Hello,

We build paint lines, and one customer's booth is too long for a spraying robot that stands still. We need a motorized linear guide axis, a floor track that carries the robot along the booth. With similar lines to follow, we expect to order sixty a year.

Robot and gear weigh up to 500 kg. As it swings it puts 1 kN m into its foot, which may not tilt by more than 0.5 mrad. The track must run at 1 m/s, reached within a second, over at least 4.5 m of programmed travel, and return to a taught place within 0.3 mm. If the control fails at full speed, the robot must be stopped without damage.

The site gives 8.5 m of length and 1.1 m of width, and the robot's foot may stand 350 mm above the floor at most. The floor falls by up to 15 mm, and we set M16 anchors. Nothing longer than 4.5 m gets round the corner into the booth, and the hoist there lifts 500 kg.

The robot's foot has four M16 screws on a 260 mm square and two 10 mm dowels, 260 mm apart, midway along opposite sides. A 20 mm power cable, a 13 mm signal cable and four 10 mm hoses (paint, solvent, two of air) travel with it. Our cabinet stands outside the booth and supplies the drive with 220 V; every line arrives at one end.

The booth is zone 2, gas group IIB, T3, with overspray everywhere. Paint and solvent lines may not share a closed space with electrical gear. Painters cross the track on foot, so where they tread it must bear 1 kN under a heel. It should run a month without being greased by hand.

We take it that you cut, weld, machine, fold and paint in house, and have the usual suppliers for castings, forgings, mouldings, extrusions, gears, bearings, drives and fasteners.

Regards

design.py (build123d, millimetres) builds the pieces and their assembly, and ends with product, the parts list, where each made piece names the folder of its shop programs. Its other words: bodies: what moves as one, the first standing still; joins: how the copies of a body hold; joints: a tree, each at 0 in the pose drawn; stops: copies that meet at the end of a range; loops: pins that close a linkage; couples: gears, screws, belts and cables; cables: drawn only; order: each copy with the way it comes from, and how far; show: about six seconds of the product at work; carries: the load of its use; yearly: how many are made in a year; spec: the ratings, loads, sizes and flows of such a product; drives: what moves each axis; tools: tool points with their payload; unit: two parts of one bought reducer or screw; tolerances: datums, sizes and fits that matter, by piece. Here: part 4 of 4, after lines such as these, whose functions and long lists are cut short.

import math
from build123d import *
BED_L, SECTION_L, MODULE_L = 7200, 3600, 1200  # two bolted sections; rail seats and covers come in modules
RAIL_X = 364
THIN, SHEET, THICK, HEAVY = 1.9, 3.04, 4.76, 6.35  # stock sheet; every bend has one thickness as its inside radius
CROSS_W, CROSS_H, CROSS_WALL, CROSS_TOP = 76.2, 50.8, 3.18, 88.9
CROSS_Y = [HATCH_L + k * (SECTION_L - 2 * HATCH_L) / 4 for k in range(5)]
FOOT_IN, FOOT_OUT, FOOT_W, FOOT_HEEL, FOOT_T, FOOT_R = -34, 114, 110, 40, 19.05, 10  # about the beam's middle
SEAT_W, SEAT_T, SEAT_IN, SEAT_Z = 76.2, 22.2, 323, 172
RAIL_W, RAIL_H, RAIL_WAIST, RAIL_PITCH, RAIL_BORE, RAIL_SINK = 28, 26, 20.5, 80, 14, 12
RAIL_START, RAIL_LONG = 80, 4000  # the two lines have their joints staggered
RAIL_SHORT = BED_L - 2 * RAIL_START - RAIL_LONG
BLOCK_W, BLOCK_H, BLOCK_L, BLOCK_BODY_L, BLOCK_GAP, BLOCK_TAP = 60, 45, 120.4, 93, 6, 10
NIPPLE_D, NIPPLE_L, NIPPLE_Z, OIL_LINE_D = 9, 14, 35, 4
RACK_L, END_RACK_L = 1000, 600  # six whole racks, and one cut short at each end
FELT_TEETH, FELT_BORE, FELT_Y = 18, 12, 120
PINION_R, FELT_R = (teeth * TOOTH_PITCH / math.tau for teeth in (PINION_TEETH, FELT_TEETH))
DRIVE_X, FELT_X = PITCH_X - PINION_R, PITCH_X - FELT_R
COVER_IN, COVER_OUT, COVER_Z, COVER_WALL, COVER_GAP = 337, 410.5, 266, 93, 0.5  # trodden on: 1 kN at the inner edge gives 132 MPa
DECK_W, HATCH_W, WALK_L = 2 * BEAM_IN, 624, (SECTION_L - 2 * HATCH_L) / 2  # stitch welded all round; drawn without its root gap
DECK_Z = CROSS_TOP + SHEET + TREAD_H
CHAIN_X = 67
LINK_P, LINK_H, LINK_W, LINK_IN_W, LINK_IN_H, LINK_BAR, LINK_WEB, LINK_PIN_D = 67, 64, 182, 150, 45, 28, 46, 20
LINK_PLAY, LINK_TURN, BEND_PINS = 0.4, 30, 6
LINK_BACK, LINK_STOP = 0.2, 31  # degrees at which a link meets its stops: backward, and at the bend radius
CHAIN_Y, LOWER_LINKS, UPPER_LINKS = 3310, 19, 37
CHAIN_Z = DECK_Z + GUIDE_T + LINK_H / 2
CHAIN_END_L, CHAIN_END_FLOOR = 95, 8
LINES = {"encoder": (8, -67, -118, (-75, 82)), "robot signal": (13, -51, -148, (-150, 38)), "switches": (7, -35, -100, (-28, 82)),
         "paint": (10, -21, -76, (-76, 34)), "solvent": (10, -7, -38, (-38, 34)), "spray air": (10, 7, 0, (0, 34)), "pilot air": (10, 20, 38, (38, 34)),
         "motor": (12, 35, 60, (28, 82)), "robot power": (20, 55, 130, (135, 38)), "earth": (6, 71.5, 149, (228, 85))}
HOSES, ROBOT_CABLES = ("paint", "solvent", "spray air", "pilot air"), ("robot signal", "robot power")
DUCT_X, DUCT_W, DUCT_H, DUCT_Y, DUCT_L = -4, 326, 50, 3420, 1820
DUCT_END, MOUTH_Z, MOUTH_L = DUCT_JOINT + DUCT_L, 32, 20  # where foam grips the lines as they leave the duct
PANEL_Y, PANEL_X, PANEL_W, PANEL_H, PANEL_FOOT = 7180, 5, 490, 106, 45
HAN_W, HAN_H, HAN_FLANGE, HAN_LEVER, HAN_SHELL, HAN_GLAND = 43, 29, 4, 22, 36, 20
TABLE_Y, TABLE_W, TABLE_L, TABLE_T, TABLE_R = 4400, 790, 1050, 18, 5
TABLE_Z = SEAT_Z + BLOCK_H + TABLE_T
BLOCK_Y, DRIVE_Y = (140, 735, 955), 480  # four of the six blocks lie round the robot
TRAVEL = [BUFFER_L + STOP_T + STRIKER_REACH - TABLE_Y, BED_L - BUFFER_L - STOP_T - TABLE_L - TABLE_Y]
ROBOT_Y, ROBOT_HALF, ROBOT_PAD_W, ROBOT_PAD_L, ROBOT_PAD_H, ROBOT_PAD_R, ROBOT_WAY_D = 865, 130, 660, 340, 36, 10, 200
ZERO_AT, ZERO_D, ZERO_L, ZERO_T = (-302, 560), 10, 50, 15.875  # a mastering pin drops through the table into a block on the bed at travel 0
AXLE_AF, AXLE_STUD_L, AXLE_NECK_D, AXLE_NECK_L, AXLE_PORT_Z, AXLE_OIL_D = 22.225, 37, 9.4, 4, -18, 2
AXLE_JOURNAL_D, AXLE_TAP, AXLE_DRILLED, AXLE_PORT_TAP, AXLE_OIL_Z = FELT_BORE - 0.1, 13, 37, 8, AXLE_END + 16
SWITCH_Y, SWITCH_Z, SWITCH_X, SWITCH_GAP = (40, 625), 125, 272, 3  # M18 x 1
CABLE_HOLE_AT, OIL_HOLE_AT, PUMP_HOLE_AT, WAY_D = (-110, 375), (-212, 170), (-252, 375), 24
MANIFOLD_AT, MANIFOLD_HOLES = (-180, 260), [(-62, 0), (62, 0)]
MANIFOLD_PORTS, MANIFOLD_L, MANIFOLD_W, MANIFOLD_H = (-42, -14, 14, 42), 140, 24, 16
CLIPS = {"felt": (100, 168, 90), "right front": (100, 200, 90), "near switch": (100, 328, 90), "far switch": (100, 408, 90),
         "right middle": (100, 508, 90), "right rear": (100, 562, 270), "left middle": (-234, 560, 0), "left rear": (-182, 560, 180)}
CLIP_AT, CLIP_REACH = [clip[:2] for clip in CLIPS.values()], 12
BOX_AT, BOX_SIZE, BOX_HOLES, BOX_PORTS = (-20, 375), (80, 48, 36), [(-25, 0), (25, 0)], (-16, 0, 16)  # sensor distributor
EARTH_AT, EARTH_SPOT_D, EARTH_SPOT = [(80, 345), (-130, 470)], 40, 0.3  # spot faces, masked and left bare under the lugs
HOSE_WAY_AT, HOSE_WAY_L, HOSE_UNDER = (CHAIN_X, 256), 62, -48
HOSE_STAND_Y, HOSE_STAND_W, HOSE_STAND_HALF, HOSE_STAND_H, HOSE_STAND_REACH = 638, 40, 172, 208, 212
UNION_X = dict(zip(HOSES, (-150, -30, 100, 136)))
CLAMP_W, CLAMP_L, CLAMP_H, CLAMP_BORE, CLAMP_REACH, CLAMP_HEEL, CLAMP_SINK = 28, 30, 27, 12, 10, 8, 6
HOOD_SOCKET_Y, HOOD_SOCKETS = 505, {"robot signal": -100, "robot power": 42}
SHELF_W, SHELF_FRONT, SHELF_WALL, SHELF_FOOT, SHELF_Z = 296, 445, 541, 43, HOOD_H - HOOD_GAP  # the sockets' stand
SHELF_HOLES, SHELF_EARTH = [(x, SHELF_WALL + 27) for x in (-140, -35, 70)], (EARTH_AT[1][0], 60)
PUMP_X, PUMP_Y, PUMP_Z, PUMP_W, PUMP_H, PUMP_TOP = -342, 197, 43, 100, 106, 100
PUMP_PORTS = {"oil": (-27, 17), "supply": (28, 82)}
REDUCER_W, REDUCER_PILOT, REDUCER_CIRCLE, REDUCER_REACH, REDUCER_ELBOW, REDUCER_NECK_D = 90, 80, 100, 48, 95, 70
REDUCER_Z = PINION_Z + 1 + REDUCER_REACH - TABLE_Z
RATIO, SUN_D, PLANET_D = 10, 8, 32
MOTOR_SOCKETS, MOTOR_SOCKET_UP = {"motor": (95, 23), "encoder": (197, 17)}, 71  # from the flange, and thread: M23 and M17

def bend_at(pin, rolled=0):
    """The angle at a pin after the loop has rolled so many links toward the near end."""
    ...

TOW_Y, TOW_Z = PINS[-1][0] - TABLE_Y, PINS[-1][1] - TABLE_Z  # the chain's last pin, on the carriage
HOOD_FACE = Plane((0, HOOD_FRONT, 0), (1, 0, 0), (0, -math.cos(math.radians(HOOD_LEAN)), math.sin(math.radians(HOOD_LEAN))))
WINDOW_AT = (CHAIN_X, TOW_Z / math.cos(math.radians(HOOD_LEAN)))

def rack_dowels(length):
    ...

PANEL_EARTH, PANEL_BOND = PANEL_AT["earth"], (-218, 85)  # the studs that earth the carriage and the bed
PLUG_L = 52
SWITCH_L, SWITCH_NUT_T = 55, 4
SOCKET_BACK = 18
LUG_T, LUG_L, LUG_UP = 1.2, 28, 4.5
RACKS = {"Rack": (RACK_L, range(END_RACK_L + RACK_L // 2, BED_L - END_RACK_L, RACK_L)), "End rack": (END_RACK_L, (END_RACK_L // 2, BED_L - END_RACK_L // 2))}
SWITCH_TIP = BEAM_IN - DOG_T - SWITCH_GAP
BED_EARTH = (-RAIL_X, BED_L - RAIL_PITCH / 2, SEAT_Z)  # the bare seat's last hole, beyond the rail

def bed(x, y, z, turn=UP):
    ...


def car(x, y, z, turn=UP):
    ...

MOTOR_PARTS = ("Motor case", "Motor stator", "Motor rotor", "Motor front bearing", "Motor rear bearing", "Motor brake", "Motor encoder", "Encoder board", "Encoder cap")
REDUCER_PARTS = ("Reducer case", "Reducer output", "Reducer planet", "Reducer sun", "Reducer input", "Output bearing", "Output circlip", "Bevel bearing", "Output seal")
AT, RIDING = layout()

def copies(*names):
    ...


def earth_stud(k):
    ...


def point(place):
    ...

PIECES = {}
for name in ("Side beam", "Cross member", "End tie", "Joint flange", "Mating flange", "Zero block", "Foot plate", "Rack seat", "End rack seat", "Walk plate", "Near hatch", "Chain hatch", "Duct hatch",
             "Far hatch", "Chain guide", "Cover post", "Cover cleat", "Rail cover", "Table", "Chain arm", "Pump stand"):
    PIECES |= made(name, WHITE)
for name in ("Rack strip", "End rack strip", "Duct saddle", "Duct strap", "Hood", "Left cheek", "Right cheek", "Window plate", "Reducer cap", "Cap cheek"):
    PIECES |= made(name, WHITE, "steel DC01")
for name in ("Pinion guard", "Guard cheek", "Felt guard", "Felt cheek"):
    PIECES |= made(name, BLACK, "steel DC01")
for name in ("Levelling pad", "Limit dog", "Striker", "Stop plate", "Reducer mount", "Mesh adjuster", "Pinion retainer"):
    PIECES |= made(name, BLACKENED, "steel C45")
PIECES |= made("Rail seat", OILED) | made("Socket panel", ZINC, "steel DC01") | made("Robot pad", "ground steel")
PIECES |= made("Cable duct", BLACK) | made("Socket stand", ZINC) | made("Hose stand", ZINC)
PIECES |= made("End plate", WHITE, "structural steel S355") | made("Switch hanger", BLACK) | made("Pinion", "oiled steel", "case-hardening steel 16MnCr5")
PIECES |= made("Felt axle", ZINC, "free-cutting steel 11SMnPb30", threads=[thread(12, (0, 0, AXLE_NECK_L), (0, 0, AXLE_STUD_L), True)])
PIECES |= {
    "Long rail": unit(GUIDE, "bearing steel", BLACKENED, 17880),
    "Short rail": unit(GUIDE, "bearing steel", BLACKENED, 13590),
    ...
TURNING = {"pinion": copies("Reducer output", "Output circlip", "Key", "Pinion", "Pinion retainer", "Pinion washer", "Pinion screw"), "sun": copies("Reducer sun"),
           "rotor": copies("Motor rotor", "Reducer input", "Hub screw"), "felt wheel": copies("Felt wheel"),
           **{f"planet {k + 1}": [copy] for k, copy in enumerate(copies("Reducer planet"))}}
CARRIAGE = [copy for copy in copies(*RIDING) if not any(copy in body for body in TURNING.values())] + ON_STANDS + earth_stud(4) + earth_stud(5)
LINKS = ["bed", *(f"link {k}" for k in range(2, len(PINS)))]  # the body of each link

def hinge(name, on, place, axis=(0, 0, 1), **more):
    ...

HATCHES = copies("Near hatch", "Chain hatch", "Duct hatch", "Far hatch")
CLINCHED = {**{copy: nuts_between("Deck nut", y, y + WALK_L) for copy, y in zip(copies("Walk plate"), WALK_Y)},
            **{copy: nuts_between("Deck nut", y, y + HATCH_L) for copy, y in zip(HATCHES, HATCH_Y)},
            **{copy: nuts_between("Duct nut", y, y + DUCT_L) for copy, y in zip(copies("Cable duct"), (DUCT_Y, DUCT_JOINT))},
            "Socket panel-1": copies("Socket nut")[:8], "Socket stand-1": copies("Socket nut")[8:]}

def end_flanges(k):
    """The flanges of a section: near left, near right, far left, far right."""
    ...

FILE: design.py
def joins():
    """MAG welds of the frames, stitched along seats and deck; TIG welds of hood, cap and guards; dowels, plugs and clinch nuts."""
    welds = [("Left cheek-1", "Hood-1"), ("Right cheek-1", "Hood-1"), ("Cap cheek-1", "Reducer cap-1"), ("Guard cheek-1", "Pinion guard-1"),
             *[(copy, "Felt guard-1") for copy in copies("Felt cheek")],
             ("Zero block-1", "Side beam-3"), ("Zero block-1", copies("Rail seat")[::2][(TABLE_Y + ZERO_AT[1]) // MODULE_L])]
    for k in (0, 1):
        beams, flanges, members = half("Side beam", k), end_flanges(k), half("Cross member", k)
        welds += [(copy, beam) for copy in members + half("Walk plate", k) for beam in beams]
        welds += [(copy, member) for i, copy in enumerate(half("Walk plate", k)) for member in members[2 * i:2 * i + 3]]
        welds += [(copy, beams[i % 2]) for i, copy in enumerate(flanges + half("Rail seat", k))]
        welds += [(half("End tie", k)[i // 2], flange) for i, flange in enumerate(flanges)]
        welds += [(copy, beams[i // len(CROSS_Y)]) for i, copy in enumerate(half("Foot plate", k))]
        welds += [(copy, beams[1]) for copy in half("Rack seat", k) + half("End rack seat", k)]
    welds += [(copy, copies("Rail seat")[1::2][y // MODULE_L]) for name, (_, middles) in RACKS.items() for copy, y in zip(copies(f"{name} seat"), middles)]
    rails = [name for name, length in (("Long rail-1", RAIL_LONG), ("Short rail-1", RAIL_SHORT), ("Short rail-2", RAIL_SHORT), ("Long rail-2", RAIL_LONG)) for _ in range(length // RAIL_PITCH)]
    pressed = [*zip(copies("Rail plug"), rails), ("Joint dowel-1", "Joint flange-2"), ("Diamond pin-1", "Joint flange-3"), *[(copy, "Table-1") for copy in copies("Pad dowel")],
               *zip(copies("Rack dowel"), [copy for name, (length, _) in RACKS.items() for copy in copies(f"{name} seat") for _ in rack_dowels(length)]),
               *[(nut, sheet) for sheet, nuts in CLINCHED.items() for nut in nuts]]
    return [*[[*pair, "weld"] for pair in welds], *[[*pair, "press"] for pair in pressed], ["Reducer input-1", "Motor rotor-1", "clamp"], ["Duct grommet-1", "Cable duct-2", "glue"],
            *[[*pair, "rests"] for pair in zip(copies("Levelling screw"), copies("Levelling pad"))]]  # the site's twenty floor anchors are left out


# Order of assembly
ABOVE, BELOW, FROM_NEAR, FROM_FAR, FROM_LEFT, FROM_RIGHT = [0, 0, 1], [0, 0, -1], [0, -1, 0], [0, 1, 0], [-1, 0, 0], [1, 0, 0]


def half(name, k):
    """The copies of a piece that belong to the first or the second half of its count."""
    size = len(AT[name]) // 2
    return copies(name)[k * size:(k + 1) * size]


def put(what, way=ABOVE, travel=120):
    return {"put": copies(what) if isinstance(what, str) else what, "from": way, "travel": travel}


def one_by_one(what, way=ABOVE, travel=200):
    return [put([copy], way, travel) for copy in what]


def group(name, *steps):
    return {"group": name, "steps": list(steps)}


def clinched(sheet, way=BELOW):
    """The steps that start a group with a sheet and its clinch nuts."""
    return [{"put": [sheet]}, put(CLINCHED[sheet], way, 240)]


def frame(k):
    """A welded section; it is milled, drilled and painted before its dowel and levelling screws go in."""
    left, right = half("Side beam", k)
    return group(f"section {k + 1}", {"put": [left]}, put(half("Cross member", k), FROM_RIGHT), put([right], FROM_RIGHT),
                 put(end_flanges(k)[:2], FROM_NEAR), put(end_flanges(k)[2:], FROM_FAR), put(half("End tie", k)), put(half("Foot plate", k), BELOW),
                 *one_by_one([f"@{copy}" if CLINCHED[copy] else copy for copy in half("Walk plate", k)] + half("Rail seat", k) + half("Rack seat", k) + half("End rack seat", k)),
                 *([put("Zero block"), put("Diamond pin", FROM_NEAR)] if k else [put("Joint dowel", FROM_FAR)]),
                 put(half("Levelling nut", k), travel=200), put(half("Levelling screw", k), travel=220), put(half("Levelling pad", k), BELOW))


def swung_in(hatch):
    """A hatch is hooked under the rack's ledge and let down."""
    return {"put": [f"@{hatch}"], "turn": {"at": point(bed(HATCH_W / 2, 0, CROSS_TOP)), "axis": [0, 1, 0], "angle": 22}, "path": [[-35, 0, 0], [0, 0, 300]]}


ORDER = [
    *[group(sheet, *clinched(sheet)) for sheet in half("Walk plate", 0) + HATCHES + ["Cable duct-1"]],
    group("Cable duct-2", *clinched("Cable duct-2"), put("Duct grommet", BELOW)),
    frame(0), frame(1), {"put": ["@section 1"]}, put(["@section 2"], FROM_FAR), put("Joint screw", FROM_NEAR, 110), put("Joint nut", FROM_FAR, 40),
    *map(swung_in, HATCHES), put("Hatch screw"), put("Limit dog", FROM_LEFT), put("Dog screw", FROM_LEFT),
    *one_by_one(copies("Long rail", "Short rail")), put("Rail screw"), put("Rail plug"),
    *[put(copies("Guide block")[k::len(BLOCK_Y)], FROM_FAR, BED_L - TABLE_Y) for k in range(len(BLOCK_Y))], *one_by_one(earth_stud(3)),
    *one_by_one(copies("Rack", "End rack")), put("Rack screw"), put("Rack dowel"), *one_by_one(copies("Rack strip", "End rack strip")), put("Strip screw"),
    *one_by_one(copies("Chain guide")), put("Guide screw"), put("Chain anchor"), put("Anchor screw"),
    group("panel", *clinched("Socket panel-1", FROM_NEAR),
          put(half("Hose union", 0) + copies("Robot inlet", "Data inlet", "Servo socket", "Encoder socket", "Signal socket"), FROM_FAR),
          put(half("Socket screw", 0), FROM_FAR), put(copies("Panel nut")[:6] + copies("Servo socket nut"), FROM_NEAR),
          *one_by_one(earth_stud(1) + earth_stud(2), FROM_NEAR), put(copies("Earth nut")[:2], FROM_FAR)),
    put(["@panel"]), *one_by_one(["@Cable duct-1", "@Cable duct-2"]), put(copies("Duct saddle", "Duct strap")), put(copies("Deck screw", "Duct screw")),
    group("pinion guard", {"put": copies("Pinion guard")}, put("Guard cheek", FROM_LEFT)),
    group("felt guard", {"put": copies("Felt guard")}, put("Felt cheek", FROM_RIGHT), put("Grommet", FROM_LEFT)),
    group("table", {"put": copies("Table")}, put(copies("Table grommet", "Hose grommet")), put("Striker", BELOW), put(copies("Table screw")[-4:]),
          *[put(half(name, k), way) for k, way in enumerate((FROM_NEAR, FROM_FAR)) for name in ("Stop plate", "Stop screw")], put("Pad dowel"), put("Robot pad"), put("Pad screw"),
          put(copies("Felt axle", "Switch hanger", "Oil manifold", "Line clip", "Hose clamp"), BELOW), put("Stud washer"), put("Stud nut"), put("Oil fitting", FROM_LEFT, 40),
          *one_by_one(copies("Felt wheel", "Axle washer", "Axle screw") + ["@pinion guard", "@felt guard"], BELOW),
          put(copies("Guard screw", "Hanger screw", "Manifold screw", "Clip screw", "Clamp screw"), BELOW),
          put("Limit switch", FROM_RIGHT), put(half("Switch nut", 0), FROM_RIGHT, 60), put(half("Switch nut", 1), FROM_LEFT, 60),
          put(copies("Mesh adjuster", "Sensor box", "Pump stand", "Chain arm")), put(copies("Adjuster screw", "Box screw", "Bracket screw")), *one_by_one(earth_stud(4) + earth_stud(5))),
    {"put": ["@table"], "path": [[-20, 0, 0], [0, 0, 200]]}, put(copies("Table screw")[:-4]),
    group("drive", {"put": copies("Reducer mount")}, put(copies(*REDUCER_PARTS)), put("Reducer screw", BELOW), put("Key", FROM_RIGHT),
          *one_by_one(copies("Pinion", "Pinion retainer", "Pinion washer", "Pinion screw"), BELOW), put(copies(*MOTOR_PARTS), FROM_LEFT), put("Motor screw", FROM_LEFT, 200), put("Hub screw")),
    {"put": ["@drive"], "path": [[-4.6, 0, 0], [0, 0, 250]]}, put("Mount washer"), put("Mount screw"),
    *[{"put": copies(name), "path": [[-60, 0, 0], [0, 0, 200]]} for name in ("Push screw nut", "Push screw")],
    put(copies("Lubricator body", "Lubricator tank", "Lubricator cover"), FROM_NEAR), put("Lubricator screw", FROM_FAR),
    *[{"put": [copy], "in_place": "opened"} for copy in copies("Chain link", "Chain tow end")], put("Tow screw"), put("Tow nut", BELOW, 40),
    group("socket stand", *clinched("Socket stand-1"), put(copies("Robot socket", "Data socket")), put(half("Socket screw", 1)),
          *one_by_one(earth_stud(6), FROM_NEAR), put(["Earth nut-3"], FROM_FAR)),
    group("hose stand", {"put": copies("Hose stand")}, put(half("Hose union", 1)), put(copies("Panel nut")[6:], BELOW, 240)),
    group("window plate", {"put": copies("Window plate")}, put("Window grommet", list(HOOD_FACE.z_dir))),
    {"put": copies("Motor plug", "Encoder plug"), "path": [[0, -16, 0], [0, 0, 200]]},
    *one_by_one(["@socket stand", "@hose stand", "@window plate"], travel=280), put("Stand washer", travel=280), put("Stand screw", travel=280),
    group("hood", {"put": copies("Hood")}, put("Left cheek", FROM_LEFT), put("Right cheek", FROM_RIGHT)),
    put(["@hood"], travel=280), group("cap", {"put": copies("Reducer cap")}, put("Cap cheek", FROM_RIGHT)), put(["@cap"], travel=280),
    put("Hood washer", travel=280), put("Hood screw", travel=280),
    *[step for k, (outside, inside) in enumerate(((FROM_NEAR, FROM_FAR), (FROM_FAR, FROM_NEAR))) for step in (
        group(f"end {k + 1}", {"put": half("End plate", k)}, put(half("Cover cleat", k), inside), put(half("Cleat screw", k), outside),
              put(half("Buffer stud", k) + half("Buffer", k), inside), put(half("Buffer washer", k), outside), put(half("Buffer nut", k), outside)),
        put([f"@end {k + 1}"], outside), put(half("End screw", k), outside))],
    *[put(half(name, k), way) for k, way in enumerate((FROM_LEFT, FROM_RIGHT)) for name in ("Cover post", "Post screw")],
    *[{"put": [copy], "path": [[0, 0, COVER_GAP], [side * 150, 0, 0]]} for k, side in enumerate((-1, 1)) for copy in half("Rail cover", k)], put("Cover screw"),
]

# Lines: each point is x, y, z and the way the line runs there
X, Y, Z = Vector(1, 0, 0), Vector(0, 1, 0), Vector(0, 0, 1)


def run(body, *points):
    return [[body, point((bed if body == "bed" else car)(x, y, z)), list(way.normalized())] for x, y, z, way in points]


def through_chain(name):
    """From the socket at the far end along the duct, through every link, to the clamp on the carriage."""
    d, lane, mouth_x, (socket_x, socket_z) = LINES[name]
    x, low, back = CHAIN_X + lane, DECK_Z + d / 2 + 2, HAN_SHELL + HAN_GLAND if name in ROBOT_CABLES else SOCKET_BACK
    start = [(socket_x, PANEL_Y - back, DECK_Z + socket_z, -Y)]
    if name == "earth":
        start = [(socket_x, PANEL_Y - THIN - LUG_UP, DECK_Z + socket_z - LUG_L, -Z), (socket_x - 10, PANEL_Y - 36, DECK_Z + MOUTH_Z, -Y - X / 2)]
    level = DECK_Z + MOUTH_Z if name == "encoder" else low  # it crosses over the robot's signal cable
    mouth = [(mouth_x, y, z, -Y) for y, z in ((DUCT_END, DECK_Z + MOUTH_Z), (DUCT_END - MOUTH_L, DECK_Z + MOUTH_Z), (DUCT_END - 160, level))]
    links = [[body, point(place * Pos(lane, LINK_P / 2)), list(place.y_axis.direction)] for body, place in zip(LINKS, AT["Chain link"])]
    return [*run("bed", *start, *mouth, (x, PANEL_Y - 1200, level, -Y), (x, DUCT_Y + 200, low, -Y), (x, CHAIN_Y + CHAIN_END_L + 5, CHAIN_Z, -Y), (x, CHAIN_Y + LINK_P / 2, CHAIN_Z, -Y)),
            *links, *run("carriage", (x, TOW_Y + LINK_P / 2, TOW_Z, Y), (x, TOW_Y + CHAIN_END_L, TOW_Z, Y))]


def cable(d, finish, *parts):
    return {"d": d, "finish": finish, "through": [p for part in parts for p in part]}


def into_hood(name, *points, finish="black rubber"):
    d, lane, *_ = LINES[name]
    return cable(d, finish, through_chain(name), run("carriage", (CHAIN_X + lane, HOOD_FACE.from_local_coords(WINDOW_AT).Y, TOW_Z, Y), *points))

def cables():
    lines, green = [], "#3f7a2c rubber"
    for name, union_x in UNION_X.items():
        x, way_y = CHAIN_X + LINES[name][1], HOSE_WAY_AT[1]
        bend = way_y - TOW_Y - CHAIN_END_L
        clamp = AT["Hose clamp"][HOSES.index(name)] * Pos(CLAMP_REACH, 0, -CLAMP_H / 2)
        bore = clamp.y_axis.direction * math.copysign(1, clamp.y_axis.direction.Y)
        guided = [["carriage", point(Pos(bore * end * CLAMP_L / 2) * clamp), list(bore)] for end in (-1, 1)]
        lines.append(cable(LINES[name][0], "black rubber", through_chain(name), run(
            "carriage", (x, way_y, TOW_Z - bend, -Z), (x, way_y, HOSE_UNDER + bend, -Z), (x, way_y + bend, HOSE_UNDER, Y)), guided, run(
            "carriage", (union_x, HOSE_STAND_Y - bend, HOSE_UNDER, Y), (union_x, HOSE_STAND_Y, HOSE_UNDER + bend, Z), (union_x, HOSE_STAND_Y, HOSE_STAND_H + THICK - SOCKET_BACK, Z))))
    back_z = SHELF_Z - SOCKET_BACK
    lines.append(into_hood("robot signal", (CHAIN_X + LINES["robot signal"][1], HOOD_SOCKET_Y - 56, TOW_Z, Y), (-42, HOOD_SOCKET_Y + 2, TOW_Z, -X),
                           (HOOD_SOCKETS["robot signal"], HOOD_SOCKET_Y, back_z, Z)))
    lines.append(into_hood("robot power", (108, HOOD_SOCKET_Y - 70, TOW_Z, Y - X / 4), (84, HOOD_SOCKET_Y - 2, back_z, Z + Y / 5 - X / 8)))
    for name, (back, _) in MOTOR_SOCKETS.items():
        lines.append(into_hood(name, (DRIVE_X - REDUCER_ELBOW - back, DRIVE_Y - 13 - PLUG_L, REDUCER_Z + REDUCER_ELBOW + MOTOR_SOCKET_UP, Y)))
    (box_x, box_y), box_z, box_end = BOX_AT, BOX_SIZE[2] / 2, BOX_SIZE[0] / 2 + NIPPLE_L
    lines.append(into_hood("switches", (46, box_y, 108, X / 3 - Z), (64, box_y, box_z + 30, -Z), (box_x + box_end, box_y, box_z, -X)))
    (fed_x, fed_y), (bond_x, bond_y), lug_z = *EARTH_AT, LUG_UP - EARTH_SPOT
    lines.append(into_hood("earth", (136, 370, 112, -Z), (134, fed_y, lug_z + 26, -Z), (fed_x + LUG_L, fed_y, lug_z, -X), finish=green))
    lines.append(cable(LINES["earth"][0], green, run("carriage", (bond_x, bond_y + LUG_L, lug_z, Y), (bond_x, SHELF_WALL - LUG_UP, SHELF_EARTH[1] - LUG_L, Z))))
    lines.append(cable(LINES["earth"][0], green, run("bed", (PANEL_BOND[0] - LUG_L, PANEL_Y - THIN - LUG_UP, DECK_Z + PANEL_BOND[1], -X),
                                                     (BED_EARTH[0] + LUG_L, BED_EARTH[1], SEAT_Z + LUG_UP, -X))))
    pump = {name: (PUMP_X + PUMP_W / 2 + NIPPLE_L, PUMP_Y + y, PUMP_Z + z) for name, (y, z) in PUMP_PORTS.items()}
    clipped, under, (hole_x, hole_y) = -TABLE_T - 3.5, -TABLE_T - 11, CABLE_HOLE_AT

    def clip(name):
        """Through a clip, toward +x or +y."""
        x, y, side = CLIPS[name]
        middle, way = Vector(x, y, clipped) + X.rotate(Axis.Z, side) * CLIP_REACH, X if side % 180 else Y
        return [(*(middle + way * reach), way) for reach in (-20, 20)]

    def from_box(side):
        """From a port of the sensor box down through the table."""
        return (box_x - box_end, box_y + BOX_PORTS[side + 1], box_z, -X), *[(hole_x, hole_y + side * 6, z, -Z) for z in (-2, -14)]

    lines.append(cable(5, "black rubber", run("carriage", *from_box(0), (hole_x - 24, hole_y, -38, -X), (PUMP_HOLE_AT[0] + 24, hole_y, -38, -X), (*PUMP_HOLE_AT, -14, Z),
                                              (*PUMP_HOLE_AT, 20, Z), (-235, 270, pump["supply"][2], -Y), (*pump["supply"], -X))))
    for side, y, name in zip((-1, 1), SWITCH_Y, ("near switch", "far switch")):
        clip_y, low = CLIPS[name][1] + CLIP_REACH, SWITCH_Z - TABLE_Z
        lines.append(cable(5, "black rubber", run(
            "carriage", *from_box(side), (hole_x + 22, hole_y + side * 7, -34, X), *clip(name), (165, clip_y + side * 45, under, Y * side), (188, y - side * 50, under, Y * side),
            (212, y, low + 30, -Z), (SWITCH_TIP - SWITCH_L, y, low, X))))

    def port(k, side):
        return MANIFOLD_AT[0] + MANIFOLD_PORTS[k], MANIFOLD_AT[1] + side * (MANIFOLD_W / 2 + NIPPLE_L), -TABLE_T - MANIFOLD_H / 2, Y * side

    def to_block(side, k):
        way, z = 1 if k == len(BLOCK_Y) - 1 else -1, NIPPLE_Z - BLOCK_H - TABLE_T
        y = BLOCK_Y[k] - way * (BLOCK_L / 2 + NIPPLE_L)
        return (side * (RAIL_X - 26), y - way * 26, z, X * side), (side * RAIL_X, y, z, Y * way)

    def rearward(side, k):
        """Along the table's edge, beside the robot pad's window, to the middle or the rear block."""
        return (side * (324 - 12 * k), BLOCK_Y[k] + (74, -124)[k - 1], clipped, Y), *to_block(side, k)

    def across(k, side, name):
        """From a port round a bend, and across the table through a clip."""
        x, y = port(k, side)[0], clip(name)[0][1]
        return port(k, side), *[(x, y - side * 30, clipped, Y * side)] * (side > 0), (x + 24, y, clipped, X), *clip(name)

    oil = [[(*pump["oil"], X), (*OIL_HOLE_AT, 10, -Z), (*OIL_HOLE_AT, -10, -Z), (OIL_HOLE_AT[0] + 6, OIL_HOLE_AT[1] + 22, under, Y + X / 2), (*port(1, -1)[:3], Y)],
           [port(0, -1), (port(0, -1)[0] - 22, 212, under, -X), *to_block(-1, 0)],
           [port(0, 1), *clip("left middle"), (-226, 650, clipped, Y - X / 4), *rearward(-1, 1)],
           [port(1, 1), *clip("left rear"), (-200, 660, clipped, Y - X / 4), *rearward(-1, 2)],
           [*across(3, 1, "right middle"), (196, 596, clipped, Y), (204, 660, clipped, Y + X / 2), *rearward(1, 1)],
           [*across(2, 1, "right rear"), (180, 606, clipped, Y), (190, 672, clipped, Y + X / 2), *rearward(1, 2)],
           [*across(3, -1, "right front"), *to_block(1, 0)],
           [*across(2, -1, "felt"), *[(x, FELT_Y, AXLE_PORT_Z - TABLE_T, X) for x in (195, FELT_X - AXLE_AF / 2 - NIPPLE_L)]]]
    return lines + [cable(OIL_LINE_D, "#e6dfc4 plastic", run("carriage", *points)) for points in oil]


SPEED, PASS_LINKS = 1000, 24


def rolled(links):
    """The loop rolls one link for each two pitches of travel."""
    pose = {LINKS[k]: bend_at(k, links) - bend_at(k) for k in range(1, LOWER_LINKS + BEND_PINS + PASS_LINKS)}
    return {"move": {"travel": -2 * LINK_P * links, **pose}, "seconds": 2 * LINK_P / SPEED, "steady": True}


def rack_at(y):
    return f"Rack-{(TABLE_Y + y - END_RACK_L) // RACK_L + 1}"


product = {
    "name": "Motorized linear guide axis for a spraying robot",
    "yearly": 60,
    "pieces": PIECES,
    "bodies": {"bed": ["Side beam-1", "Chain link-1"], "carriage": CARRIAGE, **TURNING, **{body: [copy] for body, copy in zip(LINKS[1:], copies("Chain link")[1:])}},
    "joins": joins(),
    "joints": [
        {"name": "travel", "type": "slide", "on": "bed", "moves": "carriage", "at": point(car(RAIL_X, TABLE_L / 2, -TABLE_T - BLOCK_H / 2)), "axis": [0, 1, 0], "range": TRAVEL},
        hinge("pinion", "carriage", AT["Reducer output"][0]),
        hinge("sun", "carriage", AT["Bevel bearing"][0]),
        hinge("rotor", "carriage", AT["Motor rotor"][0], (-1, 0, 0)),
        hinge("felt wheel", "carriage", AT["Felt wheel"][0]),
        *[hinge(f"planet {k + 1}", "pinion", place * Pos(0, 0, 45)) for k, place in enumerate(AT["Reducer planet"])],
        *[hinge(body, before, place, (-1, 0, 0), range=[-bend_at(k) - (LINK_BACK if k > 1 else 0), LINK_STOP - bend_at(k)], limp=True)
          for k, (body, before, place) in enumerate(zip(LINKS[1:], LINKS, AT["Chain link"][1:]), 1)]],
    "loops": [{"between": [LINKS[-1], "carriage"], "at": point(AT["Chain tow end"][0]), "axis": [1, 0, 0]}],
    "stops": [{"joint": "travel", "at": TRAVEL[0], "between": ["Stop plate-1", "Buffer-1"]}, {"joint": "travel", "at": TRAVEL[1], "between": ["Stop plate-4", "Buffer-3"]}],
    "couples": [
        # Pinion and felt wheel run along all eight butted racks; each is coupled to the one it stands in
        {"follows": "pinion", "drive": "travel", "ratio": -math.degrees(1 / PINION_R), "between": ["Pinion-1", rack_at(DRIVE_Y)]},
        {"follows": "felt wheel", "drive": "travel", "ratio": -math.degrees(1 / FELT_R), "between": ["Felt wheel-1", rack_at(FELT_Y)]},
        {"follows": "sun", "drive": "pinion", "ratio": RATIO, "between": ["Reducer sun-1", "Reducer output-1"], "unit": True},
        {"follows": "rotor", "drive": "sun", "ratio": 1, "between": ["Reducer input-1", "Reducer sun-1"], "unit": True},
        *[{"follows": f"planet {k + 1}", "drive": "pinion", "ratio": -(SUN_D + 2 * PLANET_D) / PLANET_D, "between": [copy, "Reducer output-1"], "unit": True}
          for k, copy in enumerate(copies("Reducer planet"))]],
    # 4.8 N m x 10 x 0.93 on a pitch radius of 31.8; the amplifier limits the peak to twice that, for the reducer's sake. The rated load at 1 m/s2 takes 870 N
    "drives": [{"joint": "travel", "by": ["Motor stator-1", "Motor rotor-1"], "rated": 1400, "peak": 2800, "speed": SPEED, "brake": True}],
    "tools": [{"on": "Robot pad-1", "at": point(car(0, ROBOT_Y, ROBOT_PAD_H)), "payload_kg": 500}],
    "carries": [{"on": ["Robot pad-1"], "newtons": 4900}],
    # Electrics. The cabinet (220 or 380 V) stands outside the booth and plugs into the socket panel; it is live only while the booth's fans run.
    #   Every connector of the panel has pins and a size of its own; the outlets on the carriage have sleeves.
    #   Motor: servo amplifier, 3 x 220 V, 7 A, 14 A peak; Servo socket (M23), 4 x 1.5 mm2 of the "motor" cable, Motor plug.
    #   The amplifier limits the motor's current and trips on overload; a breaker in the cabinet guards the amplifier.
    #   Brake: the amplifier's brake output, 24 V, 0.8 A; a 1 mm2 pair in the same cable.
    #   Encoder: the amplifier's encoder input, 5 V, 0.2 A; Encoder socket (M17), "encoder" cable, Encoder plug. Its zero is set with the mastering pin.
    #   24 V, 2 A from the cabinet: Signal socket (M12), "switches" cable, sensor box. From there one lead to each limit switch (the amplifier's
    #   two overtravel inputs) and one to the lubricator (a controller output, 0.5 A).
    #   Robot power, 400 V, 16 A a core: Robot inlet, 25 x 1.5 mm2 (18 motor phases, 6 for brakes, earth), Robot socket.
    #   Robot signal, 24 V, 2 A: Data inlet, 21 screened pairs (six encoders, gun valves, spares), Data socket.
    #   Earth: the earth cores of both power cables run through to motor and robot, and are bonded to the panel; 10 mm2 from its two studs
    #   to the bed and to the table, and from the table to the socket stand.
    #   Stop buttons and booth doors act on the cabinet's two-channel safety relay, which takes the torque off and drops the brake.
    "cables": cables(),
    "tolerances": {"together": [["Robot pad", "Table"]]},
    "order": ORDER,
    "show": [rolled(links) for links in (*range(1, PASS_LINKS), *range(PASS_LINKS, -1, -1))],
    "spec": {"size": [2 * (RAIL_X + FOOT_OUT), None, None], "grams": 1190000, "volts": 220, "watts": 1500,
             "flows": [{"of": "oil", "bar": 1, "bore": AXLE_OIL_D, "in": point(AT["Oil fitting"][0] * Pos(0, 0, NIPPLE_L - 1)),
                        "out": point(AT["Felt axle"][0] * Pos(0, AXLE_JOURNAL_D / 2 - 1, AXLE_OIL_Z))}]},
}
